We run a group of prosthetics workshops that fit teenagers who have a short residual forearm. We need a myoelectric prosthetic hand, with its lower forearm, that goes onto each wearer's own socket.

1. Fifty hands a year, each made to order with its sizes scaled to one wearer. The first is a teenager's right hand.
2. At most 320 mm from the end of the wrist thread to the middle fingertip, and 85 mm across the knuckles. The forearm part has to pass through a sleeve: at most 60 mm wide and 40 mm deep.
3. At most 420 g, battery included.
4. Our wrist unit takes an M12 x 1.5 male thread that stands out 12.5 mm. Its friction ring holds the hand at any turn.
5. Four fingers that can each close alone, and a thumb that swings between the side of the hand and a place opposite the fingers.
6. From open to closed, unloaded, in 1.5 s or less.
7. Each fingertip presses with at least 3.5 N, and the thumb can oppose one fingertip at that force.
8. The fingers hold 0.4 kg in a wrapping grip, shared equally. If the power is cut, the hand keeps its hold.
9. It survives knocks of 10 N on any fingertip or the thumb, and 40 N on the palm.
10. It is controlled by two muscle electrodes in our socket. They work on 3.1 to 5 V and end in a 2.5 mm four-pole jack plug in the middle of the wrist unit. The hand carries its own rechargeable battery, and charging must be impossible while the electrodes are connected.
11. The wearer can cut all drives with one control, using the other hand.
12. Daily wear indoors and outdoors, with drips but no immersion.
13. Our workshops can change the battery, a drive or a finger with hand tools.

**Design reasoning**

**What 3.5 N at a fingertip asks of a knuckle**

The middle finger is the longest and sets the load. Its segments are 33, 25 and 25.5 mm long, which puts the pad 76 mm from the knuckle. The outer joints bend along with the knuckle, about 31° for its 90°, so the pad travels about 97 mm per radian of knuckle. Pressing with 3.5 N then takes 3.5 N x 97 mm = 0.34 N m. A quarter of the 0.4 kg load, 0.98 N at the pad, takes 0.10 N m, and this has to hold without current. A 10 N knock gives 0.97 N m, more than a drive of this size can resist, so the drive has to run back and the parts in the load path have to survive it.

**Holding without current: a screw for each finger**

A geared micro servo would be shorter, but it runs back when its power is cut. I take a micro linear actuator with a lead screw for each finger: 45 N, 15 mm/s, 20 mm of stroke, holding 25 N without current. Its rod is pinned to the first finger segment 11.6 mm from the knuckle. The working lever is 9.2 mm with the finger straight and 6.6 mm at 90°. The finger therefore presses with 45 N x 9.2 mm / 97 mm = 4.3 N when open. Closed, the curl cuts the pad's travel to about 58 mm per radian, and the force is 5.1 N. Unpowered, the finger holds at least 25 N x 6.6 mm = 0.165 N m.

Tendons would save the links. Led through a tube, though, a line keeps about 0.7 of its pull, which leaves 3.0 N at the fingertip, and each finger would need a return spring. Links push and pull, so the fingers need no springs. The rod's head carries a long link to the middle segment, and that link's heel carries a short link to the tip.

**Four drives in a sleeve-sized forearm**

Each actuator is 15 mm wide and 21.5 mm deep. Four side by side with 2 mm walls make 64 mm, over the 60 mm limit. Two layers are 43 mm deep, over 40 mm. Turned sideways they would fit, but their pins would then point front to back, and the rods couldn't swing. So they stand in two tiers, one behind the other along the forearm, which comes out 51.4 mm wide and 35 mm deep.

The upper pair works the middle and ring fingers through straight rods of printed nylon, 3 x 5 mm. The lower pair has to reach the index and little fingers past the upper pair, in a gap of about 6 mm beside the wall. Those rods are cranked. A fingertip knock puts about 105 N into them, and the ram sits 6 mm beside the 2.5 x 5 mm shank: 105 x 6 / 5.2 mm³ plus 8 MPa of pull is 130 MPa. Without side support from the pins, the 3 x 5 mm neck, 12.4 mm off the ram's line, gets 105 x 12.4 / 7.5 mm³ plus 7, or 181 MPa. Nylon would break, so these two are milled from aluminium 7075-T6, which yields at about 500 MPa.

**A thumb that swings and bends**

A micro servo swings the thumb through a 10-tooth brass pinion and a sector of a 16-tooth wheel, printed as part of the thumb. The ratio of 1.6 turns 360°/s into 225°/s. The servo's stall of 0.36 N m puts 58 N on a tooth at module 1.25, hence the 6.5 mm face. With the thumb opposite the fingers, 3.5 N along the hand takes 3.5 N x 67.5 mm x sin 32.5° = 0.13 N m about the leaning swing axis; the drive gives 0.21 N m for long holds.

The end joint needs its own drive. A servo inside the thumb fails on size: its case is 23.5 x 16.8 x 8 mm, so at least 16.8 mm would lie across a thumb 14.5 mm wide and 14.9 mm deep. The second servo therefore sits in the palm and winds a 0.5 mm braided line on a spool. The line runs in a PTFE tube that bends round the swing axis, so that swinging doesn't bend the tip. For long holds the servo gives 0.14 N m, or 37 N on the spool's 3.75 mm radius. After tube friction and the 3.3 N return spring, 23 N is left. The line pulls a link whose pin stands 5.3 mm above the hinge when the thumb is straight. Taking only that height as the lever, it gives 0.12 N m, or 4.5 N at a pad 27 mm out.

**Shells made for one wearer at a time**

Every order has its own sizes, so moulds are out. Shells, finger and thumb segments, links, straight rods, the actuator bed and the thumb block are PA12, printed from nylon powder. This allows open channels, ribs and bosses without supports. Pivot holes are reamed afterwards: 0.02 mm smaller than the pin where it is gripped, 0.03 mm larger where it turns. The pins are turned stainless steel 303, except two of acetal in the thumb. One 4 mm shaft carries all four knuckles.

The body splits lengthwise into a back shell, which carries everything, and a palm cover. Four M3 x 25 screws from the back run into inserts in the cover.

**Joining nylon to an M12 thread**

The stud is turned from stainless hexagon bar, 22 mm across flats, and its head lies in a pocket between the shells. A turned aluminium collar runs up the thread and clamps the neck against a disc spring under the head. The spring keeps the load on, an estimated 1.2 kN, as the nylon settles. The collar's conical rim draws both shells together.

**Power, signals and leads**

All drives stalled draw 4 x 0.55 + 2 x 0.6 = 3.4 A at 6 V. That is 20 W, about 3 A from a 7.4 V pack with the converter's losses. The 400 mAh pack, rated at 4 A, lies between the lower actuators. One board in the palm carries converter, controller, drive switches and charger.

The electrodes' jack socket sits in the bored stud, and the charger uses the same socket, so the two can't be connected together. A changeover slide switch on the little finger's side joins the pack either to the drives or to the charger. Most leads run along the back wall, and none crosses a moving joint.

**Built from the palm side**

Switch, battery socket, stud and board go into the back shell first. The thumb follows, complete on its block with both servos, and then the bed with its four actuators. Each finger is built with its links, laid into its bay and pinned to its ram. Then the knuckle shaft goes through all four. Battery, cover and collar close the hand.

To reach the battery, the workshop takes off the collar with a pin spanner and the cover with a hexagon key. Pins in blind holes have a thread, so that a screw draws them; the others are driven out. Changing one finger means taking out the common shaft.

**Check against the brief**

- Order and scale: met for this size. The drives don't scale, and the lower pair clears the wall by under 1 mm, so a smaller forearm needs smaller drives, still to be chosen.
- Length, knuckles, forearm: met, at 287 mm, 76 mm, and 51.4 x 35 mm, against 320, 85, and 60 x 40 mm.
- Mass: 380 g is an estimate, to be weighed.
- Wrist thread: met, M12 x 1.5 standing out 12.5 mm.
- Fingers and thumb: met, with a drive for each finger and two for the thumb.
- Closing time: met. 16.2 mm of stroke at 15 mm/s takes 1.1 s of the 1.5 s allowed; the thumb swings 90° in 0.4 s.
- Fingertip force: 4.3 N before friction, and 4.5 N at the thumb's worst angle; to be tested. Two fingers together can push the thumb back.
- 0.4 kg: the drives hold it, with 0.165 N m against 0.10. The pads are bare nylon, so slip is to be tested.
- Hold without power: missed in part. The fingers keep the 0.4 kg, but of a 3.5 N press only 25 N x 9.2 mm / 97 mm = 2.4 N; to keep it all, their screws must hold 37 N. The thumb's servos don't lock, so a pinch can open. Before release, both need a lock that works without current. Its room and mass have to be worked out, and so do the thumb's teeth and line, since the thumb can then no longer yield to a knock. The model doesn't have these locks yet.
- Knocks on fingers and thumb: the cranked rods are safe by calculation, at 181 MPa of about 500; the whole is to be tested. There is no slip clutch for harder knocks.
- 40 N on the palm: three ribs stiffen it; to be tested.
- Electrodes and charging: met. The electrodes get about 3.6 V, within their 3.1 to 5 V.
- One control for all drives: met by the slide switch.
- Drips: to be tested. The joints are open; a lip along the shells' seam and a bulkhead under the knuckles only limit the harm. The controller board, its sockets masked, therefore gets a moisture-proof coating, which makes it harder to repair and isn't in the model yet.
- Daily wear: not shown. How long the 400 mAh pack runs, and how many grips the drives and pivots last, must be worked out for a day's use.
- Workshop service: provided for as above, to be tested on the first hand.

Two more weak spots remain. Fully closed, the middle fingertip stops about 28 mm from the palm, so thinner things have to be pinched against the thumb. What thickness the wrapping grip must hold is still to be asked of the workshops. With the index finger fully closed, its rod also passes the thumb's pinion at an estimated 0.2 mm, which the first hand must confirm.

design.py (build123d, millimetres) builds the pieces and their assembly, and ends with product, the parts list, where each made piece names the folder of its shop programs. Its other words: bodies: what moves as one, the first standing still; joins: how the copies of a body hold; joints: a tree, each at 0 in the pose drawn; holds_by: the pair that keeps a setting, or hand, or load; stops: copies that meet at the end of a range; loops: pins that close a linkage; couples: gears, screws, belts and cables; springs: their two ends; cables: drawn only; order: each copy with the way it comes from, and how far; show: about six seconds of the product at work; stands: false if it is held, hung or bolted down; mounted: what a wall, door or bench holds; along: threaded on before the wire is fixed; yearly: how many are made in a year; spec: the ratings, loads, sizes and flows of such a product; aside: pushed off its place meanwhile; drives: what moves each axis; tools: tool points with their payload. Part 1 of 3:

FILE: design.py
from bisect import bisect
from functools import cache
from itertools import accumulate
from math import acos, atan2, cos, degrees, dist, hypot, radians, sin, sqrt, tan

from build123d import *

# x points to the back of the hand, y to the little finger, z to the fingertips.

# Palm and forearm. A row: z, thumb side, little finger's side, palm, back, and the radii of the corners back-thumb, back-little, palm.
BODY = [
    (25.5, -14, 14, -14, 14, 13.6, 13.6, 13.6),
    (28.5, -16.3, 16.3, -15, 15.7, 14.3, 14.3, 14),
    (37.5, -24.7, 24.7, -15.3, 19.2, 10.5, 10.5, 9.5),
    (41.5, -25.7, 25.7, -15.4, 19.6, 9.5, 9.5, 9),
    (75, -24.9, 24.9, -13.9, 19, 9.8, 9.8, 6),
    (104, -24.5, 24.5, -13, 19, 10, 10, 3.5),
    (133, -24.5, 24.5, -13, 19, 10, 10, 3.5),
    (140, -26, 26, -13, 19, 10, 10, 3.5),
    (145, -29.8, 30, -13, 19, 10, 10, 3),
    (150, -37, 34.3, -13, 19, 11, 10, 2.5),
    (154, -43.3, 36.3, -13, 19, 12, 10, 2.5),
    (158, -49.3, 37.2, -13, 19, 13, 10, 2.5),
    (160.5, -49.6, 37.4, -13, 19, 13, 10, 2.5),
    (165, -45.6, 37.6, -13, 19, 12, 10, 2.5),
    (172, -41, 37.7, -13, 19, 11, 10, 3),
    (180, -38.6, 37.8, -12.8, 19, 10, 10, 3),
    (188, -38, 38, -11.2, 19, 9.5, 9.5, 3),
    (196, -38, 38, -8, 19, 9, 9, 2.5),
    (203, -38, 38, -3.3, 18.8, 8.5, 8.5, 2),
    (208, -37.8, 37.8, 1.6, 16.4, 6, 6, 2),
    (210.5, -37.2, 37.2, 5, 13.2, 3.5, 3.5, 1.8),
    (211.3, -36.3, 36.3, 7.2, 10.6, 1.5, 1.5, 1.2),
]
ROW_STEP = 3.6
BACK, HALF_WIDE = 19, 38
WALL = 2
SEAM = 1.5
ROOM_FLOOR, ROOM_TOP, FIN_SPLIT = 33.5, 190.3, 198.4
LIP_HIGH, LIP_PLAY, LIP_FROM, LIP_TO = 1.5, 0.2, 44, (134, 190)
PLAY, SIDE_PLAY, FIT = 0.3, 0.25, 0.15  # between printed faces that move, beside what is pinned, and round what is laid in
LEAD_IN, SMALL_LEAD_IN = 0.3, 0.2
FAR = 60  # beyond the hand
FRAME_T, CLAMP_RIBS, PALM_RIBS, PALM_RIB_X, SIDE_FRAMES = 2, (50, 72, 116, 140), (158, 170, 182), -8, (116, 128, 140)
THIN = 1.2  # the least wall that carries load

# Cover screws: ISO 4762 M3 x 25 through pillars into heat-set inserts; places as (y, z)
COVER_SCREWS = [(-27.5, 173), (27.5, 162), (-16, 106), (16, 106)]
HEAD_SEAT, HEAD_ROOM_D, INSERT_D, INSERT_L = 15.2, 5.9, 4, 4
HEAD_BOSS_D, HEAD_BOSS_X, PILLAR_D, PILLAR_BORE, INSERT_X, INSERT_BOSS_D = 8.5, 13.8, 5.4, 3.4, -6.2, 7.4

# Stud and collar: M12 x 1.5 (ISO 261), the thread of the usual wrist units, whose friction ring holds the hand at any turn
STUD_D, STUD_PITCH, STUD_OUT = 12, 1.5, 12.5
STUD_THREAD, STUD_HEAD, STUD_AF = 28, (31, 33.5), 22
DISC_SPRING = (23, 12.2, 1)  # DIN 2093, drawn up flat under the head: it keeps about 1.2 kN on the neck as the nylon settles
JACK_D, JACK_L, JACK_NOSE, JACK_EDGE = 5, 12, (4, 1), 0.5  # the socket for the electrodes or the charger, which so cannot be on together
COLLAR_D, COLLAR_H, COLLAR_EDGE = 17, 10, 0.5
CAP_D, CAP_T, CAP_EDGE, RIM_H = 29.4, 2.5, 1.5, 2
RIM_CONE = (26, 27)  # the cap's rim goes round the neck, and its cone draws both shells together
SPANNER_D, SPANNER_CIRCLE = 2.5, 22  # two holes under the cap, for a pin spanner
NECK_Z, SPRING_FLOOR = STUD_OUT + COLLAR_H + CAP_T, STUD_HEAD[0] - DISC_SPRING[2]

# Fingers. In a segment, z runs along it from its own pin and x to its back; corners are (x, z) or (x, z, radius).
KNUCKLE = (8, 204)
PITCH, EDGE = 18, 0.8
FINGERS = {name: (k - 1.5) * PITCH for k, name in enumerate(("index", "middle", "ring", "little"))}
PROXIMAL, MIDDLE = 33, 25
TIPS = {"index": 23, "middle": 25.5, "ring": 22, "little": 17.5}
WIDTH, MIDDLE_WIDTH, TIP_WIDTH, CHANNEL = 14.5, 14, 13.4, 9.4
POSE = (9, 11, 8)  # knuckle, middle joint and end joint as drawn
KNUCKLE_RANGE, MIDDLE_RANGE, END_RANGE = (0, 90), (7, 38), (4.5, 35)
BARREL_R, LUG_R, END_LUG_R = 4.3, 3.4, 2.8
PROXIMAL_SIDE = [(BARREL_R, 4.5), (LUG_R, 29.3), (-10.5, 29.3, 5), (-12.2, 4.5, 4.5)]
MIDDLE_SIDE = [(LUG_R, 3.8), (END_LUG_R, 21.6), (-10, 21.6, 3.5), (-11.7, 3.8, 5)]
PAD, PAD_R, PAD_EDGE, TIP_START, TIP_CORNER = -8.8, 7.5, 3.4, 4.2, 1.2
TIP_POCKET, TIP_POCKET_OVER, TIP_POCKET_BACK = 7.6, 3.2, -1.8
PLATE = 1.2  # inner face of the segments' backs
LUG_SPLIT, END_LUG_INSET = 1, 1
LUG_WEB, LUG_ROOT, BARREL_WEB = -0.5, (1.5, 4.5), -1.5  # how the lugs and the barrel grow from the backs
NOTCH_WIDE, NOTCH_TO = 5, 7.5
BAY_BACK, BAY_FLOOR = 12.8, 192.3
# A bulkhead shuts the bays off from the board, but for a slot round each push rod; a hood in it covers the tendon's servo
SLOT_X, SLOT_PLAY, HOOD = (-7.4, 4.2), 0.6, ((7.3, 16.7), (-22, 7), (ROOM_TOP, 198.1))

# Finger linkage: the push rod turns the proximal segment, its head carries the long link, and that link's heel the short one.
ROD_PIN = (-9, 7.3)  # in the proximal segment
HEAD_PIN = (3.5, 2)  # in the push rod, from ROD_PIN
MIDDLE_PIN, TIP_PIN = (-8.3, 7.5), (-5.5, 7.3)
HEEL_PIN = (-2.3, 9.4)  # in the middle segment, as drawn
KNEE, KNEE_R, RELIEF, RELIEF_R, GUSSET = (3, 2.9), 2.9, (-1.6, 4.3), 2.2, (0.5, 26.5)  # the long link bows round the push rod's pin
LINK_T, LINK_DEEP, EYE_R, BOSS_R = 2.6, 3.6, 2.4, 2.3
ROD_T, ROD_DEEP, ROD_EYE_R, ROD_HEAD = 3, 5, 3, 11
LINK_Y, HUB_Y = -ROD_T / 2 - PLAY - LINK_T / 2, (-ROD_T / 2, CHANNEL / 2 - PLAY)  # the long link lies beside the hubs that carry its pins
FORK_R, PRONG, SHORT_PRONG, FORK_BRIDGE, FORK_YOKE = 3.6, 2.3, 1.75, 2.3, 5
# The outer fingers' rods are cranked, and milled from aluminium: 105 N, a knock of 10 N on the fingertip, gives 130 MPa
CRANK_X, CRANK_Y, CRANK_T, CRANK_FROM, CRANK_TO, CRANK_R = (-ROD_EYE_R, 2), 20.6, 2.5, 10.5, 21.5, 6
CRANK_HEAD, CRANK_FORK, CRANK_FILLET = (6.2, 4.7), 3.2, 2.6  # how far the head reaches in x and z, and the fork round its pin
CRANK_ROUNDS, FORK_FLOOR = (1.5, ROD_EYE_R), -3.3  # the head's edges toward the palm and the back

# Pins. Every hole is reamed: a tight one under size, a running one over. Each pin is knurled, 0.15 over size, where it is gripped
LINK_PIN_D, EYE_PIN_D, SHAFT_D = 2.5, 3, 4
TIGHT, RUNS, PIN_OVER = -0.02, 0.03, 0.02
CROSS_PIN, FINGERTIP_PIN, LINK_PIN = (LINK_PIN_D, 13, 2), (LINK_PIN_D, 12, 2.5), (LINK_PIN_D, 8.8, 2.5)  # diameter, length, knurl at the outer end
EYE_PIN, FOOT_PIN, PIVOT, SHAFT = (EYE_PIN_D, 11, 2), (EYE_PIN_D, 8, 2), (SHAFT_D, 14, 2.5), (SHAFT_D, 75, 2.5)
THUMB_CROSS_PIN = (LINK_PIN_D, 14, 2)  # white, and right through, so that a drift takes it out
BLIND_Y = -6  # the fingers' cross pins end inside the far cheek
PULLER, SMALL_PULLER = (2, 0.4, 4), (1.6, 0.35, 2.5)  # thread, pitch, depth: a screw draws each pin that sits in a blind hole
HINGE_PIN, END_PIN = (3, 4, 14, 6.2), (2.5, 3.4, 12.6, 5.8)  # shank, head, length, journal
PIN_HEAD, PIN_EDGE, HEAD_PLAY, SHANK_KNURL = 1.2, 0.3, 0.2, 4
JOURNAL_OVER = 0.5 - RUNS  # the journal's bore is the next reamer's size, which the knurl on the shank passes

# Linear actuators, PQ12 size, in two tiers on the bed
CASE_X, CASE_T, CASE_Z, TAB_T, RAM, EYE_END, CLOSED = (-7.5, 14), 15, (3, 39.5), 4, 6, 2.75, 42
RAM_X, RAM_OUT = -2.5, 18.3  # the rams' line, and how far they stand out under straight fingers
UPPER_Z, LOWER_Z, LOWER_Y = 107, 38, 14.6
MOUNTS = {"index": (-LOWER_Y, LOWER_Z), "middle": (FINGERS["middle"], UPPER_Z), "ring": (FINGERS["ring"], UPPER_Z), "little": (LOWER_Y, LOWER_Z)}
BED_X, BED_HALF, BED_Z, RIB = (14.8, 16.7), 16, (39.5, 77), 1.5
BED_SCREWS, BED_SEAT, BED_BOSS_X = [(0, 36.4), (0, 106.3)], 8.5, 10.5
BATTERY = ((-10, 14), (-4.8, 4.8), (44.5, 92.5))  # two pouch cells, 4.7 x 24 x 43, and their protection board
PAD_T, PAD_SQUEEZE, PARTITION = 3, 1, (5.1, 6.9)
GIRDER_X, GIRDER_Y, GIRDER_FLANGE, GIRDER_FROM, BEAM_FROM = -5, (6.75, 8.75), 12.3, 80, 102.5  # from the battery's trough to the upper beam
PEDESTAL, THRUST_STOP = 8.4, (14.5, 8)  # the bed's upper foot, and the stop in the shell that takes the fingers' pull from it: its top and length
CRADLE_Y = 14.3  # the side frames carry the upper actuators from here outward
HOOK, HOOK_POST = ((1.6, 2.8), (4.5, 18), (147, 152.6)), ((15.5, 18), (147, 149))  # holds the leads down where they rise
BOSS_D, SMALL_BOSS_D, POST_D = 5, 4, 3
PILOT, SMALL_PILOT, PILOT_TO, SMALL_PILOT_TO, SCREW_HOLE, SCREW_ROOM = 1.75, 1.35, 17.2, 17.9, 2.5, 4.7  # for screws of 2.2 and 1.7 that form their own thread

# Thumb. In its frame x runs along the open thumb, y to the back of the hand and z up the swing axis from the shelf's underside.
THUMB_AT, THUMB_LEAN = (-3.6, -37, 150), 32.5
THUMB = Plane(THUMB_AT, x_dir=(0, -cos(radians(THUMB_LEAN)), sin(radians(THUMB_LEAN))), z_dir=(0, sin(radians(THUMB_LEAN)), cos(radians(THUMB_LEAN))))
SHELF, SHELF_UNDER, SHELF_FROM, POCKET_BACK = 3.2, 5, -9.3, 7.6
POCKET = [(SHELF_FROM, SHELF), (30, SHELF), (30, 21), (-4.8, 21), (-9.6, 12.3)]
SHELF_CORNER = [(10.5, -11), (15.5, 2), (15.5, 5), (30, 5), (30, -11)]
THUMB_UNDER, THUMB_PLATE, THUMB_TOP, THUMB_END = 4.3, 6.3, 19.2, 36.7
THUMB_SIDE = [(-1, THUMB_UNDER), (THUMB_END, THUMB_UNDER), (THUMB_END, THUMB_TOP, 6.7), (-1, THUMB_TOP, 12)]
THUMB_STEP = (9.7, 16)
THUMB_JOINT, THUMB_TIP, THUMB_PAD_R, THUMB_LEANS, THUMB_POSE = (40.5, 8.6), 31.5, 4.5, 1.8, 38
SWING_RANGE, THUMB_RANGE = (0, 90), (0, 70)
THUMB_PIN = (-5.3, 8.2)
HUB_R, HUB_TOP, BLOCK_TOP = 4, 10.7, 19
GUIDE_PIN, THUMB_LINK_R, LINK_TAIL, SPRING_SEAT, SEAT_T, SEAT_R, NIPPLE = (29, 16.7), 2.6, 24, (6, 15.4), 1.4, 3, (4.4, 1.5)
NOSE, KNOT_AT = (3.2, 4), 25  # the link's tapered nose guides the spring and holds the knot: its tip's diameter and its length
# The return spring works between 1.1 and 3.3 N, at 545 MPa at most, and lasts for millions of strokes
SPRING_D, SPRING_WIRE, SPRING_COILS, SPRING_FREE = 5.8, 0.45, 11, 24
TENDON_D, TENDON_HOLE, TENDON_GUIDE, KNOT_D = 0.5, 1.2, 1.6, 1.8  # a braided UHMWPE line of 400 N
# The line runs in a PTFE tube from the spool to the spring's seat. The tube lies in a groove, and bends round the swing axis so that its length stays the same
LINER_D, LINER_BEND, GROOVE, GROOVE_WALL = 1.2, 3.7, 1.4, 1.1
BUTTRESS, BUTTRESS_FOOT = (5, 4, 3), 9  # fills the bend next to the spool, where the line presses hardest, and ties it to the servo's lug
TENDON_X, TENDON_Z, TENDON_DROP = -1.5, SPRING_SEAT[1], (6.2, 6.8)  # where it crosses the block, and its two corners on the way there: x in the hand, y in the thumb

# Thumb drives: two micro servos on the black block
SERVO_X, SERVO_T, SERVO_H, EAR_Z, EAR_OUT, EAR_HOLE = (-18, 5.5), 8, 16.8, (-4.5, -3), 4.5, 2.5
SPLINE_D, SPLINE_ROOT, SPLINE_TEETH, SPLINE_L, SPLINE_SEAT = 4, 3.6, 15, 3, 0.3
# The sector's teeth are 2.2 thick over a round root: the servo's stall, or a knock of 10 N on the thumb, gives 20 MPa
MODULE, PRESSURE_ANGLE, PINION_TEETH, SECTOR_TEETH, SECTOR_CUT, BACKLASH, SECTOR_BACKLASH, FACE = 1.25, 25, 10, 16, 6, 0.1, 0.15, 6.5
MESH_ANGLE, SWING_SERVO_Z, GEAR_Z = 129, 15, SHELF + PLAY
SECTOR_CHAMFER = 1  # on the upper ends of the sector's teeth, parallel to the index rod, which passes them
SADDLE_Z, SADDLE_WALL, SADDLE_PLAY = (10.5, 14.4), 2, 0.1  # in the back shell: it backs the pinion's hub next to the teeth
PINION_HUB_D, PINION_WEB, HORN_SCREW_D, HORN_HEAD_D = 7, (5, 7), 2.2, 4.5
PINION_D, PINION_L = MODULE * (PINION_TEETH + 2), SWING_SERVO_Z - SPLINE_SEAT - GEAR_Z
SPOOL_AT, SPOOL_D, SPOOL_CORE, SPOOL_L, SPOOL_GROOVE, SPOOL_WEB = (12.4, -16, 181), 9.6, 7, 4.4, (1.2, 2.8), 3.5
# The line takes two turns on the spool's core and goes through the flange; it is drawn taut there and clamped under the screw's washer.
TAIL_HOLE, TAIL_R, TENDON_WRAP, WASHER = 0.8, 3.95, 160, (5, 2.2, 0.3)
BLOCK_PLATE = [(-1.8, 11), (-1.8, 36), (-21.5, 47), (-32.7, 31), (-32.7, 19.5), (-6, 11)]
BLOCK_ARM = [(-4, 11), (-1.5, 11), (1.2, 15.5), (1.2, BLOCK_TOP), (-4, BLOCK_TOP)]
BLOCK_KNEE, KNEE_FROM = [(-9.5, 11), (-1.8, 11), (-1.8, BLOCK_TOP), (-4.8, BLOCK_TOP)], 1.2  # the arm's root
BLOCK_STAY, STAY_SEAT = [(-3.5, 18.5), (3.5, 18.5), (7, 22.5), (4.4, 24.5), (1.2, 25.5)], 0.5  # to an eye on the first pillar's end, which the cover screw clamps
BLOCK_WEB = [(-9, 172.2), (5, 163.2), (7.3, 163.2), (7.3, 180.7), (-9, 180.7)]
BLOCK_SCREWS, BLOCK_SEAT, BLOCK_FOOT, BLOCK_T, EAR_LUG = [(-3, 175), (4.2, 166.3)], 7, 9, 2, 5

# Controller board, switch and battery plug. The board's own x and y are the hand's z and y, from BOARD_AT.
BOARD_AT, BOARD_T = (13.6, 8.5, 153), 1.2
BOARD_OUTLINE = [(0, 0, 1), (36.8, 0, 1), (36.8, 25, 1), (12.3, 25, 1), (12.3, 15.7, 3), (5.7, 15.7, 3), (5.7, 23, 1), (0, 23, 1)]
BOARD_HOLES, BOARD_HOLE_D, BOARD_POSTS = [(2.8, 19.8), (34, 2.8)], 2, [(1, 8.4), (35.5, 21)]
SOCKETS = {"swing": (3.6, 4.2), "index": (14.4, 4.2), "middle": (9, 4.2), "ring": (14.4, 11.5), "little": (9, 11.5), "tendon": (31.8, 9.6)}
EMG_SOCKET, POWER_SOCKET, POWER_PINS = (3.6, 11.8), (23.1, 8.7), 2.5
SOCKET_H, PLUG_H, POWER_H, POWER_PLUG_H = 4.3, 6.3, 7, 9.8
SWITCH_AT, SWITCH_BODY, SWITCH_PINS, KNOB, KNOB_OUT, THROW = (5.9, 22.4, 95), (6.6, 6.4, 12.7), 4.7, 3.8, 2, 2.4
NAIL_GAP, SEAT_DEEP, GRIP = 1.2, 3.4, 0.04
# An XT30 pair. The socket stands in the back shell above the battery, with its mouth toward the palm cover.
PACK_SOCKET_AT, PACK_SOCKET, PACK_SUNK, PACK_GRIP, PACK_PINS, PACK_CUP, HOLDER_X = (-3, 0, 98.2), (10, 10.2, 5.2), 6, 5, 5, (2, 2.3), 0


def turned(p, angle):
    c, s = cos(radians(angle)), sin(radians(angle))
    return (p[0] * c - p[1] * s, p[0] * s + p[1] * c)


def plus(a, b, times=1):
    return (a[0] + times * b[0], a[1] + times * b[1])


def xyz(p, y):
    return (p[0], y, p[1])


def lean(a, b):
    """How far the line from a to b leans from z toward the palm."""
    return degrees(atan2(a[0] - b[0], b[1] - a[1]))


# The finger's pins as drawn, in (x, z)
MIDDLE_JOINT = plus(KNUCKLE, turned((0, PROXIMAL), POSE[0]))
END_JOINT = plus(MIDDLE_JOINT, turned((0, MIDDLE), sum(POSE[:2])))
ROD_AT = plus(KNUCKLE, turned(ROD_PIN, POSE[0]))
MIDDLE_AT, HEEL_AT = (plus(MIDDLE_JOINT, turned(p, sum(POSE[:2]))) for p in (MIDDLE_PIN, HEEL_PIN))
TIP_AT = plus(END_JOINT, turned(TIP_PIN, sum(POSE)))
ROD_L = {f: round(dist(plus(KNUCKLE, ROD_PIN), (RAM_X, z + CLOSED + RAM_OUT))) for f, (y, z) in MOUNTS.items()}


def crank(finger):
    """How far the shank of a finger's rod lies beside its head."""
    y = FINGERS[finger]
    return 0 if MOUNTS[finger][0] == y else CRANK_Y * y / abs(y) - y


def ram_eye(finger, knuckle=POSE[0]):
    x, z = plus(KNUCKLE, turned(ROD_PIN, knuckle))
    return (RAM_X, z - sqrt(ROD_L[finger] ** 2 - (x - RAM_X) ** 2))


# All long links are alike: each rod's head is set to the lean of the short rods.
HEAD_AT = plus(ROD_AT, turned(HEAD_PIN, lean(ram_eye("middle"), ROD_AT)))


def thumb_eye(angle=THUMB_POSE):
    return plus(THUMB_JOINT, turned(THUMB_PIN, angle - 90))


THUMB_LINK_LEAN = lean(GUIDE_PIN, thumb_eye())
SPRING_END, TENDON_END = (plus(thumb_eye(), turned((0, -length), THUMB_LINK_LEAN)) for length in (LINK_TAIL, KNOT_AT))
SPRING_FITTED = round(dist(SPRING_SEAT, SPRING_END), 1)
PINION_AT = turned((MODULE * (PINION_TEETH + SECTOR_TEETH) / 2, 0), MESH_ANGLE)
SWING_SERVO = THUMB.location * Location((*PINION_AT, SWING_SERVO_Z), (180, 0, 0))
TENDON_SERVO = Plane(SPOOL_AT, x_dir=(0, -1, 0), z_dir=(0, 0, -1)).location
BOARD = Plane(BOARD_AT, x_dir=(0, 0, 1), z_dir=(-1, 0, 0))
EAR_HOLES = (SERVO_X[0] - EAR_HOLE, SERVO_X[1] + EAR_HOLE)
TENDON_EYE = (SPOOL_AT[1] - (SPOOL_CORE + TENDON_D) / 2, SPOOL_AT[2] - SPLINE_SEAT - sum(SPOOL_GROOVE) / 2)
TENDON_CORNERS = [Vector(TENDON_DROP[0], *TENDON_EYE), THUMB.from_local_coords((TENDON_X, TENDON_DROP[1], TENDON_Z))]
UP = (Align.CENTER, Align.CENTER, Align.MIN)


def outline(corners):
    """A face from corners (u, v) or (u, v, radius)."""
    face = Face(Wire.make_polygon([c[:2] for c in corners]))
    for c in corners:
        if len(c) > 2:
            face = face.fillet_2d(c[2], [face.vertices().sort_by_distance(c[:2])[0]])
    return face if face.normal_at().Z > 0 else -face


def disc(p, r):
    return Face(Wire.make_circle(r, Plane((*p, 0))))


def bar(a, ra, b, rb):
    """Two circles and the tangents between them."""
    way, spread = degrees(atan2(b[1] - a[1], b[0] - a[0])), degrees(acos((ra - rb) / dist(a, b)))
    rear = Edge.make_three_point_arc(*(plus(a, turned((ra, 0), way + t)) for t in (spread, 180, -spread)))
    front = Edge.make_three_point_arc(*(plus(b, turned((rb, 0), way + t)) for t in (-spread, 0, spread)))
    return Face(Wire([rear, Edge.make_line(rear @ 1, front @ 0), front, Edge.make_line(front @ 1, rear @ 0)]))


def across(face, y0, y1, mode=Mode.ADD, frame=Plane.XY):
    """Extrudes a side view (x, z) from y0 to y1."""
    return extrude(frame.location * (Plane.XZ.offset(-y0) * face), abs(y1 - y0), dir=frame.y_dir * (1 if y1 > y0 else -1), mode=mode)


def deep(face, x0, x1, mode=Mode.ADD):
    """Extrudes a view from the back (y, z) from x0 to x1."""
    return extrude(Plane.YZ.offset(x0) * face, x1 - x0, dir=(1, 0, 0), mode=mode)


def block(xs, ys, zs, mode=Mode.ADD):
    with Locations((min(xs), min(ys), min(zs))):
        Box(*(abs(b - a) for a, b in (xs, ys, zs)), align=Align.MIN, mode=mode)


def peg(d, a, b, mode=Mode.ADD):
    way = Vector(b) - Vector(a)
    with Locations(Plane(a, z_dir=way)):
        Cylinder(d / 2, way.length, align=UP, mode=mode)


def bore(d, a, b, lead_in=LEAD_IN, mode=Mode.SUBTRACT):
    """A hole from its mouth a to b."""
    peg(d, a, b, mode)
    if lead_in:
        with Locations(Plane(a, z_dir=Vector(b) - Vector(a))):
            Cone(d / 2 + lead_in, d / 2, lead_in, align=UP, mode=mode)


def band(corners, radius, width):
    """A strip along straight runs, with a bend at each corner."""
    line = Wire.make_polygon(corners, close=False)
    line = line.fillet_2d(radius, [line.vertices().sort_by_distance(c)[0] for c in corners[1:-1]])
    return Face(line.offset_2d(width / 2))


def cross_hole(d, p, y0, y1):
    """A pivot hole along y, as (diameter, mouth, end): the drill jigs take the same lists."""
    return (round(d, 2), xyz(p, y0), xyz(p, y1))


def half(size):
    return (-size / 2, size / 2)


def side_edges(part, y):
    return [e for e in part.edges() if all(abs(abs((e @ t).Y) - y) < 1e-4 for t in (0, 0.5, 1))]


def teeth(count, backlash, cut, phase=0):
    """Involute teeth with round roots; the first stands at phase. Fewer than all give a sector."""
    pitch = MODULE * count / 2
    base, root, tip = pitch * cos(radians(PRESSURE_ANGLE)), pitch - 1.25 * MODULE, pitch + MODULE
    roll = lambda r: degrees(tan(acos(min(base / r, 1))) - acos(min(base / r, 1)))
    thick = 90 / count - degrees(backlash / 2 / pitch) + roll(pitch)
    radii = [base + (tip - base) * (k / 5) ** 1.5 for k in range(6)]
    edges = []
    for a in (phase + 360 * k / count for k in range(min(cut + 1, count))):
        rise, fall = ([turned((r, 0), a + way * (thick - roll(r))) for r in radii] for way in (-1, 1))
        gap = [turned((r, 0), a - angle) for r, angle in ((base, 360 / count - thick), (root - (base - root) / 3, 360 / count - thick), (root - (base - root) / 3, thick), (base, thick))]
        edges += [Edge.make_bezier(*gap), Edge.make_spline([Vector(p) for p in rise]), Edge.make_three_point_arc(rise[-1], turned((tip, 0), a), fall[-1]),
                  Edge.make_spline([Vector(p) for p in fall[::-1]])]
    if cut < count:
        edges = [edges[0].trim(0.5, 1), *edges[1:-4], edges[-4].trim(0, 0.5)]
        edges += [Edge.make_line(edges[-1] @ 1, (0, 0)), Edge.make_line((0, 0), edges[0] @ 0)]
    return Face(Wire(edges))


def spline_corners(over=0):
    """The servos' 15-tooth output spline."""
    return [turned((((SPLINE_D, SPLINE_ROOT)[k % 2] + over) / 2, 0), 180 * k / SPLINE_TEETH) for k in range(2 * SPLINE_TEETH)]


def even(rows):
    """Rows at even steps, on curves that pass through the given ones and never overshoot them."""
    steps = [hypot(b[0] - a[0], max(abs(v - u) for u, v in zip(a[1:5], b[1:5]))) for a, b in zip(rows, rows[1:])]
    rates = [[(v - u) / h for u, v in zip(a, b)] for a, b, h in zip(rows, rows[1:], steps)]
    slopes = [rates[0], *([2 * p * q / (p + q) if p * q > 0 else 0 for p, q in zip(a, b)] for a, b in zip(rates, rates[1:])), rates[-1]]
    run, count, out = [0, *accumulate(steps)], round(sum(steps) / ROW_STEP), []
    for s in (run[-1] * i / count for i in range(count + 1)):
        k = min(bisect(run, s), len(steps)) - 1
        t, h = (s - run[k]) / steps[k], steps[k]
        out.append([(1 + 2 * t) * (1 - t) ** 2 * a + t * (1 - t) ** 2 * h * p + t * t * (3 - 2 * t) * b + t * t * (t - 1) * h * q for a, b, p, q in zip(rows[k], rows[k + 1], slopes[k], slopes[k + 1])])
    return out


def section(z, y0, y1, x0, x1, r_thumb, r_little, r_palm):
    corners = [((x1 - r_thumb, y0 + r_thumb), r_thumb), ((x1 - r_little, y1 - r_little), r_little), ((x0 + r_palm, y1 - r_palm), r_palm), ((x0 + r_palm, y0 + r_palm), r_palm)]
    quarter = [(0, -1), (0.552, -1), (1, -0.552), (1, 0)]  # a quarter circle as a cubic
    arcs = [Edge.make_bezier(*((*plus(at, turned(p, 90 * k), r), z) for p in quarter)) for k, (at, r) in enumerate(corners)]
    return Wire([e for a, b in zip(arcs, arcs[1:] + arcs[:1]) for e in (a, Edge.make_line(a @ 1, b @ 0))])


@cache
def body(wall=0):
    """Palm and forearm as one solid; with a wall, the room inside it."""
    rows = even(BODY)
    if wall:
        rows = [(r[0], *(r[i] + wall * hypot(1, (b[i] - a[i]) / (b[0] - a[0])) * (1 if i % 2 else -1) for i in range(1, 5)), *(max(v - wall, 0.8) for v in r[5:]))
                for a, r, b in zip(rows, rows[1:], rows[2:]) if ROOM_FLOOR - ROW_STEP < r[0] < FIN_SPLIT + ROW_STEP]
    return Solid.make_loft([section(*r) for r in rows])


def rod_slots(mode):
    for f, y in FINGERS.items():
        swept = [-ROD_T / 2, HUB_Y[1], *(crank(f) + v for v in half(CRANK_T))] if crank(f) else half(ROD_T)
        block(SLOT_X, (y + min(swept) - SLOT_PLAY, y + max(swept) + SLOT_PLAY), (ROOM_TOP - 1, ROOM_TOP + THIN), mode)


@cache
def hollow_body():
    """Both shells as one wall, with the knuckle bays, the thumb's pocket and the neck."""
    with BuildPart() as bounds:
        block((-BACK, BACK), (-FAR, FAR), (ROOM_FLOOR, ROOM_TOP))
        with Locations(THUMB):
            block((SHELF_FROM, FAR), (-FAR, POCKET_BACK), (-SHELF_UNDER, SHELF), Mode.SUBTRACT)
    with BuildPart() as openings:
        for y in FINGERS.values():
            bay = (y - WIDTH / 2 - PLAY, y + WIDTH / 2 + PLAY)
            block((-BACK, BAY_BACK), bay, (BAY_FLOOR, KNUCKLE[1] + FAR))
            block((SLOT_X[0], BAY_BACK), bay, (ROOM_TOP + THIN, BAY_FLOOR))
        rod_slots(Mode.ADD)
        across(outline(POCKET), -FAR, POCKET_BACK, frame=THUMB)
        extrude(THUMB.offset(-SHELF_UNDER) * outline(SHELF_CORNER), SHELF_UNDER + SHELF + 1, dir=THUMB.z_dir)
        # the stud's bore, and the pockets for the disc spring and the head
        for d, zs in ((STUD_D, (0, SPRING_FLOOR)), (DISC_SPRING[0], (SPRING_FLOOR, STUD_HEAD[0]))):
            peg(d + 2 * FIT, (0, 0, zs[0]), (0, 0, zs[1]))
            block((0, SEAM), half(d + 2 * FIT), zs)
        with BuildSketch(Plane.XY.offset(STUD_HEAD[0])):
            RegularPolygon(STUD_AF / 2 + FIT, 6, major_radius=False)
        extrude(amount=ROOM_FLOOR + 1 - STUD_HEAD[0])
    with BuildPart() as part:
        add(body())
        block(half(FAR), half(FAR), (0, NECK_Z + RIM_H + FIT), Mode.SUBTRACT)
        with Locations((0, 0, NECK_Z)):
            Cone(RIM_CONE[0] / 2, RIM_CONE[1] / 2, RIM_H, align=UP)
        peg(RIM_CONE[1], (0, 0, NECK_Z + RIM_H), (0, 0, NECK_Z + RIM_H + FIT))
        add(body(WALL) & bounds.part, mode=Mode.SUBTRACT)
        add(openings.part, mode=Mode.SUBTRACT)
    return part.part


def cover_side(gap):
    """All that belongs to the palm cover. The back shell keeps the lip, the thumb's shelf and the walls between the knuckles."""
    bays = FINGERS["little"] + WIDTH / 2 + PLAY / 2
    with BuildPart() as lip:
        for ys, top in zip(((-FAR, -1), (1, FAR)), LIP_TO):
            block((SEAM - LIP_HIGH - gap, SEAM + 1), ys, (LIP_FROM - gap, top + gap))
        add(body((WALL + LIP_PLAY) / 2 - gap), mode=Mode.INTERSECT)
    with BuildPart() as zone:
        block((-FAR, SEAM), (-FAR, FAR), (0, KNUCKLE[1] + FAR))
        block((-FAR, SEAM), (-bays, bays), (FIN_SPLIT - gap, KNUCKLE[1] + FAR), Mode.SUBTRACT)
        with Locations(THUMB):
            block((SHELF_FROM - gap, FAR), (-FAR, FAR), (-SHELF_UNDER, SHELF + 1), Mode.SUBTRACT)
        add(lip.part, mode=Mode.SUBTRACT)
    return zone.part


def on_board(p, height=0):
    return tuple(BOARD.from_local_coords((*p, height)))


def on_thumb(x, y, z):
    return tuple(THUMB.from_local_coords((x, y, z)))


SHELL_HOLES = [*(cross_hole(SHAFT_D + TIGHT, KNUCKLE, side * HALF_WIDE, -side * PITCH / 4) for side in (-1, 1)), (SHAFT_D + TIGHT, on_thumb(0, 0, 0), on_thumb(0, 0, SHELF + 0.5))]
PILLAR_ENDS = (STAY_SEAT, INSERT_X, INSERT_X, INSERT_X)


def make_back_shell():
    sx, sy, sz = SWITCH_AT
    (px, pz), (long, wide, high), (gx, gy), saddle = PACK_SOCKET_AT[::2], PACK_SOCKET, PINION_AT, PINION_HUB_D + 2 * SADDLE_PLAY
    beam_top = UPPER_Z + CASE_Z[0] - FIT
    with BuildPart() as inside:
        for (y, z), x in zip(COVER_SCREWS, PILLAR_ENDS):
            peg(PILLAR_D, (x, y, z), (BACK, y, z))
            peg(HEAD_BOSS_D, (HEAD_BOSS_X, y, z), (BACK, y, z))
        bosses = [(BED_BOSS_X, *p, PILOT) for p in BED_SCREWS] + [(BLOCK_FOOT, *p, PILOT) for p in BLOCK_SCREWS] + [(*on_board(p), SMALL_PILOT) for p in BOARD_HOLES]
        for x, y, z, pilot in bosses:
            peg(BOSS_D if pilot == PILOT else SMALL_BOSS_D, (x, y, z), (BACK, y, z))
        for x, y, z in map(on_board, BOARD_POSTS):
            peg(POST_D, (x, y, z), (BACK, y, z))
        for z in SIDE_FRAMES:
            for side in (-1, 1):
                block((SEAM + LIP_PLAY, BACK), (side * (FINGERS["ring"] + CASE_T / 2 + SIDE_PLAY), side * FAR), (z, z + FRAME_T))
                block((RAM_X + CASE_X[1] + FIT, BACK), (side * CRADLE_Y, side * FAR), (z, z + FRAME_T))
        block((THRUST_STOP[0], BACK), half(PEDESTAL), (beam_top, beam_top + THRUST_STOP[1]))
        block(*HOOK)
        block((HOOK[0][0], BACK), *HOOK_POST)
        # seats of the switch and the battery's socket
        block((SEAM + 0.1, sx + SWITCH_BODY[0] / 2 + RIB), (sy - SEAT_DEEP, FAR), [sz + v for v in half(SWITCH_BODY[2] + 2 * RIB)])
        block((HOLDER_X, BACK), half(wide + 2 * FIT + 2 * THIN), [pz + v for v in half(high + 2 * FIT + 2 * THIN)])
        with Locations(THUMB):
            block([gx + v for v in half(saddle + 2 * SADDLE_WALL)], (gy - SADDLE_WALL, FAR), SADDLE_Z)
        block((HOOD[0][0], BAY_BACK + 1), (HOOD[1][0] - THIN, HOOD[1][1] + THIN), (ROOM_TOP + 1, HOOD[2][1] + THIN))
        add(body(WALL / 4), mode=Mode.INTERSECT)
    with BuildPart() as holes:
        for y, z in COVER_SCREWS:
            peg(HEAD_ROOM_D, (HEAD_SEAT, y, z), (BACK + 1, y, z))
            bore(PILLAR_BORE, (HEAD_SEAT, y, z), (INSERT_X, y, z), mode=Mode.ADD)
        for x, y, z, pilot in bosses:
            bore(pilot, (x, y, z), (PILOT_TO if pilot == PILOT else SMALL_PILOT_TO, y, z), SMALL_LEAD_IN, Mode.ADD)
        with Locations(SWITCH_AT):
            block(half(SWITCH_BODY[0] + 2 * FIT), (-SWITCH_BODY[1], 0), half(SWITCH_BODY[2] + 2 * FIT))
            block(half(KNOB + 2 * PLAY), (0, KNOB_OUT + 1), half(KNOB + THROW + 2 * NAIL_GAP))
        # the socket's pocket, and a slot in which its leads are laid
        with Locations(PACK_SOCKET_AT):
            block((0, long), half(wide + 2 * FIT), half(high + 2 * FIT))
            block((0, BED_X[1] - px), (-PACK_PINS / 2 - PACK_CUP[0], wide), half(PACK_CUP[0] + 2 * SLOT_PLAY))
        block((0, HOOD[0][1]), HOOD[1], (HOOD[2][0] - 1, HOOD[2][1]))
        with Locations(TENDON_SERVO):
            peg(SPOOL_D + 2 * PLAY, (0, 0, 0), (0, 0, SPOOL_L + 2 * PLAY))
        with Locations(THUMB):
            peg(PINION_D + 2 * PLAY, (gx, gy, GEAR_Z - PLAY), (gx, gy, SADDLE_Z[0]))
            peg(saddle, (gx, gy, SADDLE_Z[0]), (gx, gy, SADDLE_Z[1]))
            block([gx + v for v in half(saddle)], (gy - SADDLE_WALL, gy), SADDLE_Z)
        for d, a, b in SHELL_HOLES:
            peg(d, Vector(a) - (Vector(b) - a).normalized(), b)
    with BuildPart() as part:
        add(hollow_body())
        add(cover_side(0), mode=Mode.SUBTRACT)
        add(inside.part)
        add(holes.part, mode=Mode.SUBTRACT)
    return part.part


def make_palm_cover():
    with BuildPart() as bosses:
        for y, z in COVER_SCREWS:
            peg(INSERT_BOSS_D, (-BACK, y, z), (INSERT_X, y, z))
        # ribs: these hold the actuators and the battery on the bed, those stiffen the palm
        for z in CLAMP_RIBS:
            block((-BACK, RAM_X + CASE_X[0] - PLAY), (-FAR, FAR), (z, z + FRAME_T))
        for z in PALM_RIBS:
            block((-BACK, PALM_RIB_X), (-CRANK_Y, FAR), (z, z + FRAME_T))
        add(body(WALL / 4), mode=Mode.INTERSECT)
    with BuildPart() as holes:
        for y, z in COVER_SCREWS:
            bore(INSERT_D, (INSERT_X, y, z), (INSERT_X - INSERT_L - 1, y, z), SMALL_LEAD_IN, Mode.ADD)
    with BuildPart() as part:
        add(hollow_body())
        add(cover_side(LIP_PLAY), mode=Mode.INTERSECT)
        add(bosses.part)
        add(holes.part, mode=Mode.SUBTRACT)
    return part.part


def make_stud():
    with BuildPart() as part:
        with BuildSketch(Plane.XY.offset(STUD_HEAD[0])):
            RegularPolygon(STUD_AF / 2, 6, major_radius=False)
        extrude(amount=STUD_HEAD[1] - STUD_HEAD[0])
        peg(STUD_D, (0, 0, 0), (0, 0, STUD_HEAD[0]))
        chamfer(part.edges().sort_by(Axis.Z)[0], 1)
        bore(JACK_NOSE[0], (0, 0, 0), (0, 0, JACK_NOSE[1]))
        bore(JACK_D, (0, 0, STUD_HEAD[1]), (0, 0, JACK_NOSE[1]), JACK_EDGE)
    return part.part


def make_collar():
    with BuildPart() as part:
        peg(CAP_D, (0, 0, COLLAR_H), (0, 0, COLLAR_H + CAP_T + RIM_H))
        fillet(part.edges().sort_by(Axis.Z)[0], CAP_EDGE)
        Cylinder(COLLAR_D / 2, COLLAR_H, align=UP)
        chamfer(part.edges().sort_by(Axis.Z)[0], COLLAR_EDGE)
        with Locations((0, 0, COLLAR_H + CAP_T)):
            Cone(RIM_CONE[0] / 2, RIM_CONE[1] / 2, RIM_H, align=UP, mode=Mode.SUBTRACT)
        bore(STUD_D, (0, 0, 0), (0, 0, COLLAR_H + CAP_T), 0)
        for y in half(SPANNER_CIRCLE):
            bore(SPANNER_D, (0, y, COLLAR_H), (0, y, COLLAR_H + CAP_T), 0)
    return part.part


def near_lug(pin, p, y, split):
    """The lug that a hinge pin runs in."""
    return cross_hole(pin[0] + JOURNAL_OVER + RUNS, p, split, y)


def head_seat(pin, p, y):
    peg(pin[1] + HEAD_PLAY, xyz(p, y), xyz(p, y + PIN_HEAD), Mode.SUBTRACT)


def far_lug(pin, width, split=LUG_SPLIT):
    return cross_hole(pin[0], (0, 0), split + PLAY, width / 2)


def cross_pin_hole(p, width):
    return cross_hole(LINK_PIN_D + TIGHT, p, width / 2, BLIND_Y)


def drill(holes):
    for d, a, b in holes:
        bore(d, a, b)


PROXIMAL_HOLES = [near_lug(HINGE_PIN, (0, PROXIMAL), -WIDTH / 2, LUG_SPLIT), cross_hole(SHAFT_D + RUNS, (0, 0), -WIDTH / 2, WIDTH / 2), cross_pin_hole(ROD_PIN, WIDTH)]
MIDDLE_HOLES = [near_lug(END_PIN, (0, MIDDLE), END_LUG_INSET - MIDDLE_WIDTH / 2, LUG_SPLIT), far_lug(HINGE_PIN, MIDDLE_WIDTH), cross_pin_hole(MIDDLE_PIN, MIDDLE_WIDTH)]
TIP_HOLES = [far_lug(END_PIN, TIP_WIDTH), cross_hole(LINK_PIN_D + TIGHT, TIP_PIN, TIP_WIDTH / 2, TIP_WIDTH / 2 - FINGERTIP_PIN[1])]
THUMB_TIP_HOLES = [far_lug(HINGE_PIN, WIDTH, 0), cross_hole(LINK_PIN_D + TIGHT, THUMB_PIN, *half(WIDTH)[::-1])]
THUMB_HOLES = [near_lug(HINGE_PIN, THUMB_JOINT, -WIDTH / 2, 0), cross_hole(LINK_PIN_D + TIGHT, GUIDE_PIN, *half(WIDTH)), (SHAFT_D + RUNS, (0, 0, SHELF + PLAY), (0, 0, HUB_TOP))]


def hinge_lug(length, end, r, side):
    """The lug at a segment's far end, and the web that carries it."""
    across(disc((0, length), r), side, LUG_SPLIT)
    across(outline([(r, end - LUG_ROOT[1]), (r, length), (LUG_WEB, length), (LUG_WEB, end - LUG_ROOT[0]), (PLATE, end - LUG_ROOT[1])]), side, LUG_SPLIT)


def make_proximal(notch):
    """notch: -1 on the thumb's side of the barrel, 1 on the other."""
    start, end = PROXIMAL_SIDE[0][1], PROXIMAL_SIDE[1][1]
    with BuildPart() as part:
        across(outline(PROXIMAL_SIDE), *half(WIDTH))
        fillet([e for e in side_edges(part, WIDTH / 2) if min(v.X for v in e.vertices()) < 0], EDGE)
        block((-FAR, PLATE), half(CHANNEL), (0, PROXIMAL), Mode.SUBTRACT)
        across(disc((0, 0), BARREL_R), *half(WIDTH))
        block((BARREL_WEB, BARREL_R), half(WIDTH), (0, start + EDGE))
        block((-BARREL_R, 0), (-notch * CHANNEL / 2, -notch * WIDTH / 2), (0, start + EDGE))
        hinge_lug(PROXIMAL, end, LUG_R, -WIDTH / 2)
        block((-BARREL_R, BARREL_R), (notch * WIDTH, notch * (WIDTH / 2 - NOTCH_WIDE)), (-BARREL_R, start), Mode.SUBTRACT)
        block((BARREL_WEB, BARREL_R), (notch * WIDTH, notch * (WIDTH / 2 - NOTCH_WIDE)), (0, NOTCH_TO), Mode.SUBTRACT)
        head_seat(HINGE_PIN, (0, PROXIMAL), -WIDTH / 2)
        drill(PROXIMAL_HOLES)
    return part.part


def make_middle():
    start, end = MIDDLE_SIDE[0][1], MIDDLE_SIDE[1][1]
    with BuildPart() as part:
        across(outline(MIDDLE_SIDE), *half(MIDDLE_WIDTH))
        fillet([e for e in side_edges(part, MIDDLE_WIDTH / 2) if min(v.X for v in e.vertices()) < 0], EDGE)
        block((-FAR, PLATE), half(CHANNEL), (0, MIDDLE), Mode.SUBTRACT)
        across(disc((0, 0), LUG_R), LUG_SPLIT + PLAY, MIDDLE_WIDTH / 2)
        block((0, LUG_R), (LUG_SPLIT + PLAY, MIDDLE_WIDTH / 2), (0, start + EDGE))
        block((BARREL_WEB, 0), (CHANNEL / 2, MIDDLE_WIDTH / 2), (0, start + EDGE))
        hinge_lug(MIDDLE, end, END_LUG_R, END_LUG_INSET - MIDDLE_WIDTH / 2)
        peg(2 * BOSS_R, xyz(MIDDLE_PIN, -ROD_T / 2), xyz(MIDDLE_PIN, CHANNEL / 2))
        head_seat(END_PIN, (0, MIDDLE), END_LUG_INSET - MIDDLE_WIDTH / 2)
        drill(MIDDLE_HOLES)
    return part.part


def tip_segment(length, width, lug_r, split, pad_r, leans, pin, holes):
    with BuildPart() as part:
        across(outline([(lug_r, TIP_START), (lug_r, length), (PAD, length, pad_r), (PAD, TIP_START + leans)]), *half(width))
        fillet([e for e in side_edges(part, width / 2) if e.center().X < lug_r - 0.1 and e.center().Z > TIP_START + leans + 0.1], PAD_EDGE)
        fillet([e for e in part.faces().sort_by(Axis.X)[-1].edges() if e.center().Z > TIP_START + 0.1], TIP_CORNER)
        if leans:
            across(outline([(PAD, TIP_START), (PAD + leans, TIP_START), (PAD + leans, TIP_START + leans * 0.8), (PAD, TIP_START + 2 * leans)]), *half(width), Mode.SUBTRACT)
        across(disc((0, 0), lug_r), split + PLAY, width / 2)
        block((LUG_WEB, lug_r), (split + PLAY, width / 2), (0, TIP_START + leans / 2 + 0.1))
        block((-FAR, TIP_POCKET_BACK), half(TIP_POCKET), (lug_r + FIT, pin[1] + TIP_POCKET_OVER), Mode.SUBTRACT)
        for side in (-1, 1):
            peg(2 * BOSS_R, xyz(pin, side * ROD_T / 2), xyz(pin, side * TIP_POCKET / 2))
        drill(holes)
    return part.part


def make_fingertip(finger):
    return tip_segment(TIPS[finger], TIP_WIDTH, END_LUG_R, LUG_SPLIT, PAD_R, 0, TIP_PIN, TIP_HOLES)


def make_thumb_tip():
    return tip_segment(THUMB_TIP, WIDTH, LUG_R, 0, THUMB_PAD_R, THUMB_LEANS, THUMB_PIN, THUMB_TIP_HOLES)


# A link stands on its first eye, with its second on z.
LONG_LEAN, SHORT_LEAN = lean(HEAD_AT, MIDDLE_AT), lean(HEEL_AT, TIP_AT)
LONG_EYES = [turned(plus(p, HEAD_AT, -1), -LONG_LEAN) for p in (HEAD_AT, MIDDLE_AT, HEEL_AT)]
SHORT_EYES = [(0, 0), (0, dist(HEEL_AT, TIP_AT))]
LONG_LINK_HOLES = [cross_hole(LINK_PIN_D + RUNS, p, *half(LINK_T)) for p in LONG_EYES]
SHORT_LINK_HOLES = [cross_hole(LINK_PIN_D + TIGHT, SHORT_EYES[0], *HUB_Y[::-1]), cross_hole(LINK_PIN_D + RUNS, SHORT_EYES[1], *half(LINK_T))]
THUMB_LINK_HOLES = [cross_hole(LINK_PIN_D + RUNS, (0, 0), *half(LINK_T))]


def make_long_link():
    first, second, heel = LONG_EYES
    with BuildPart() as part:
        for a, ra, b, rb in ((first, EYE_R, KNEE, KNEE_R), (KNEE, KNEE_R, second, EYE_R), (second, EYE_R, heel, EYE_R), (GUSSET, LINK_DEEP / 2, heel, EYE_R - 0.1)):
            across(bar(a, ra, b, rb), *half(LINK_T))
        across(disc(RELIEF, RELIEF_R), *half(LINK_T), Mode.SUBTRACT)
        drill(LONG_LINK_HOLES)
    return part.part


def make_short_link():
    first, second = SHORT_EYES
    with BuildPart() as part:
        across(bar(first, LINK_DEEP / 2, second, LINK_DEEP / 2), *half(LINK_T))
        across(disc(first, EYE_R), *HUB_Y)
        across(disc(second, EYE_R), *half(LINK_T))
        drill(SHORT_LINK_HOLES)
    return part.part


def rod_holes(finger):
    head = turned(plus(HEAD_AT, ROD_AT, -1), -lean(ram_eye(finger), ROD_AT))
    fork = MOUNTS[finger][0] - FINGERS[finger]
    ends = (fork + RAM / 2 + SIDE_PLAY + PRONG, fork - RAM / 2 - SIDE_PLAY - PRONG)
    if fork:
        ends = (crank(finger) + CRANK_T / 2, ends[1]) if fork < 0 else (crank(finger) - CRANK_T / 2, ends[0])
    return [cross_hole(LINK_PIN_D + RUNS, (0, 0), *HUB_Y[::-1]), cross_hole(LINK_PIN_D + TIGHT, head, *HUB_Y[::-1]), cross_hole(EYE_PIN_D + TIGHT, (0, -ROD_L[finger]), *ends)]

def make_straight_rod():
    """Hangs from its pin in the proximal segment."""
    holes, length = rod_holes("middle"), ROD_L["middle"]
    head, ys = (holes[1][1][0], holes[1][1][2]), sorted(end[1] for end in holes[2][1:])
    with BuildPart() as part:
        across(bar((0, 0), ROD_EYE_R, head, EYE_R + PLAY), *HUB_Y)
        across(bar((0, 0), ROD_EYE_R, (0, ROD_DEEP / 2 - ROD_HEAD), ROD_DEEP / 2), *half(ROD_T))
        block(half(ROD_DEEP), half(ROD_T), (-length + FORK_R, -ROD_EYE_R))
        across(bar((0, -length), FORK_R, (0, FORK_YOKE - length), ROD_DEEP / 2), *ys)
        block((-RAM, RAM), half(RAM + 2 * SIDE_PLAY), (-length - RAM, -length + EYE_END + 2 * PLAY), Mode.SUBTRACT)
        drill(holes)
    return part.part


def crank_outline(finger):
    """A cranked rod from the back, in (y, z), from the head down the little finger's side."""
    (low, high), y, eye, sides = sorted(end[1] for end in rod_holes(finger)[2][1:]), crank(finger), -ROD_L[finger], []
    for way, hub, fork in ((1, HUB_Y[1], high), (-1, HUB_Y[0], low)):
        neck, shank = way * ROD_T / 2, y + way * CRANK_T / 2
        side = [(hub, CRANK_HEAD[1]), *([(hub, -ROD_EYE_R), (neck, -ROD_EYE_R, CRANK_FILLET)] if hub != neck else []), (neck, -CRANK_FROM, CRANK_R), (shank, -CRANK_TO, CRANK_R)]
        side += [*([(shank, eye + CRANK_FORK, CRANK_FILLET), (fork, eye + CRANK_FORK)] if abs(fork - shank) > 0.01 else []), (fork, eye - CRANK_FORK)]
        sides += side[::way]
    return outline(sides)


def make_cranked_rod(finger):
    """Hangs from its pin in the proximal segment, and passes between the upper actuator and the wall."""
    (front, back), (x, z), eye, fork = CRANK_X, CRANK_HEAD, -ROD_L[finger], MOUNTS[finger][0] - FINGERS[finger]
    small, large = CRANK_ROUNDS
    side = [(front, z, small), (x, z, large), (x, -ROD_EYE_R, large), (back, -ROD_EYE_R), (back, eye + CRANK_FORK), (CRANK_FORK, eye + CRANK_FORK), (CRANK_FORK, eye - CRANK_FORK),
            (FORK_FLOOR - FORK_BRIDGE, eye - CRANK_FORK), (FORK_FLOOR - FORK_BRIDGE, eye + CRANK_FORK), (front, eye + CRANK_FORK)]
    with BuildPart() as part:
        deep(crank_outline(finger), FORK_FLOOR - FORK_BRIDGE, x)
        across(outline(side), -FAR, FAR, Mode.INTERSECT)
        block((FORK_FLOOR, x), [fork + v for v in half(RAM + 2 * SIDE_PLAY)], (eye - RAM, eye + RAM), Mode.SUBTRACT)
        drill(rod_holes(finger))
    return part.part


def make_thumb():
    root, top = THUMB_END - LUG_ROOT[1], MODULE * (SECTOR_TEETH + 2) / 2 - SECTOR_CHAMFER
    with BuildPart() as sector:
        extrude(Plane.XY.offset(GEAR_Z) * teeth(SECTOR_TEETH, SECTOR_BACKLASH, SECTOR_CUT, MESH_ANGLE - 180 / SECTOR_TEETH), FACE, dir=(0, 0, 1))
        with Locations((0, 0, GEAR_Z)):
            Cone(top + FACE * tan(radians(THUMB_LEAN)), top, FACE, align=UP, mode=Mode.INTERSECT)
    with BuildPart() as part:
        across(outline(THUMB_SIDE), *half(WIDTH))
        fillet([e for e in side_edges(part, WIDTH / 2) if e.center().Z > THUMB_UNDER + 0.1], EDGE)
        block((-HUB_R, THUMB_END), half(CHANNEL), (THUMB_PLATE, THUMB_TOP), Mode.SUBTRACT)
        block((-HUB_R, THUMB_STEP[0]), (-WIDTH, 0), (THUMB_STEP[1], THUMB_TOP), Mode.SUBTRACT)
        across(disc(THUMB_JOINT, LUG_R), -WIDTH / 2, 0)
        across(outline([(root, THUMB_UNDER), (THUMB_END, THUMB_UNDER), plus(THUMB_JOINT, (0, -LUG_R)), THUMB_JOINT, (THUMB_END - LUG_ROOT[0], THUMB_JOINT[1]), (root, THUMB_PLATE)]), -WIDTH / 2, 0)
        peg(2 * HUB_R, (0, 0, SHELF + PLAY), (0, 0, HUB_TOP))
        add(sector.part)
        # the spring's seat and the guides of the link
        x, z = SPRING_SEAT
        block((0, x), half(CHANNEL), (THUMB_PLATE, HUB_TOP))
        block((x - SEAT_T, x), half(CHANNEL), (HUB_TOP, THUMB_STEP[1]))
        peg(2 * SEAT_R, (x - SEAT_T, 0, z), (x, 0, z))
        peg(NIPPLE[0], (x, 0, z), (x + NIPPLE[1], 0, z))
        bore(TENDON_GUIDE, (x - SEAT_T, 0, z), (x + NIPPLE[1], 0, z))
        for side in (-1, 1):
            peg(2 * BOSS_R, xyz(GUIDE_PIN, side * ROD_T / 2), xyz(GUIDE_PIN, side * CHANNEL / 2))
        chamfer(side_edges(part, ROD_T / 2), LEAD_IN)
        head_seat(HINGE_PIN, THUMB_JOINT, -WIDTH / 2)
        drill(THUMB_HOLES)
    return part.part


def make_thumb_link():
    """Hangs from its eye. The slot's ends stop the tip; the tendon is knotted in the nose, inside the spring."""
    tip = -LINK_TAIL - NOSE[1]
    near, far = ((0, -dist(GUIDE_PIN, thumb_eye(a))) for a in THUMB_RANGE[::-1])
    with BuildPart() as part:
        across(disc((0, 0), THUMB_LINK_R), *half(LINK_T))
        block(half(2 * THUMB_LINK_R), half(LINK_T), (-LINK_TAIL, 0))
        peg(2 * SEAT_R, (0, 0, -LINK_TAIL + SEAT_T), (0, 0, -LINK_TAIL))
        with Locations((0, 0, tip)):
            Cone(NOSE[0] / 2, NIPPLE[0] / 2, NOSE[1], align=UP)
        across(bar(near, LINK_PIN_D / 2 + FIT, far, LINK_PIN_D / 2 + FIT), *half(LINK_T), Mode.SUBTRACT)
        bore(TENDON_HOLE, (0, 0, tip), (0, 0, -KNOT_AT), SMALL_LEAD_IN)
        peg(KNOT_D, (0, -SEAT_R, -KNOT_AT), (0, SEAT_R, -KNOT_AT), Mode.SUBTRACT)
        drill(THUMB_LINK_HOLES)
    return part.part


def make_spring():
    with BuildPart() as part:
        Cylinder(SPRING_D / 2, SPRING_FITTED, align=UP)
        Cylinder(SPRING_D / 2 - SPRING_WIRE, SPRING_FITTED, align=UP, mode=Mode.SUBTRACT)
    return part.part


BLOCK_HOLES = [(SHAFT_D + TIGHT, on_thumb(0, 0, HUB_TOP + PLAY), on_thumb(0, 0, TENDON_Z - GROOVE / 2))]
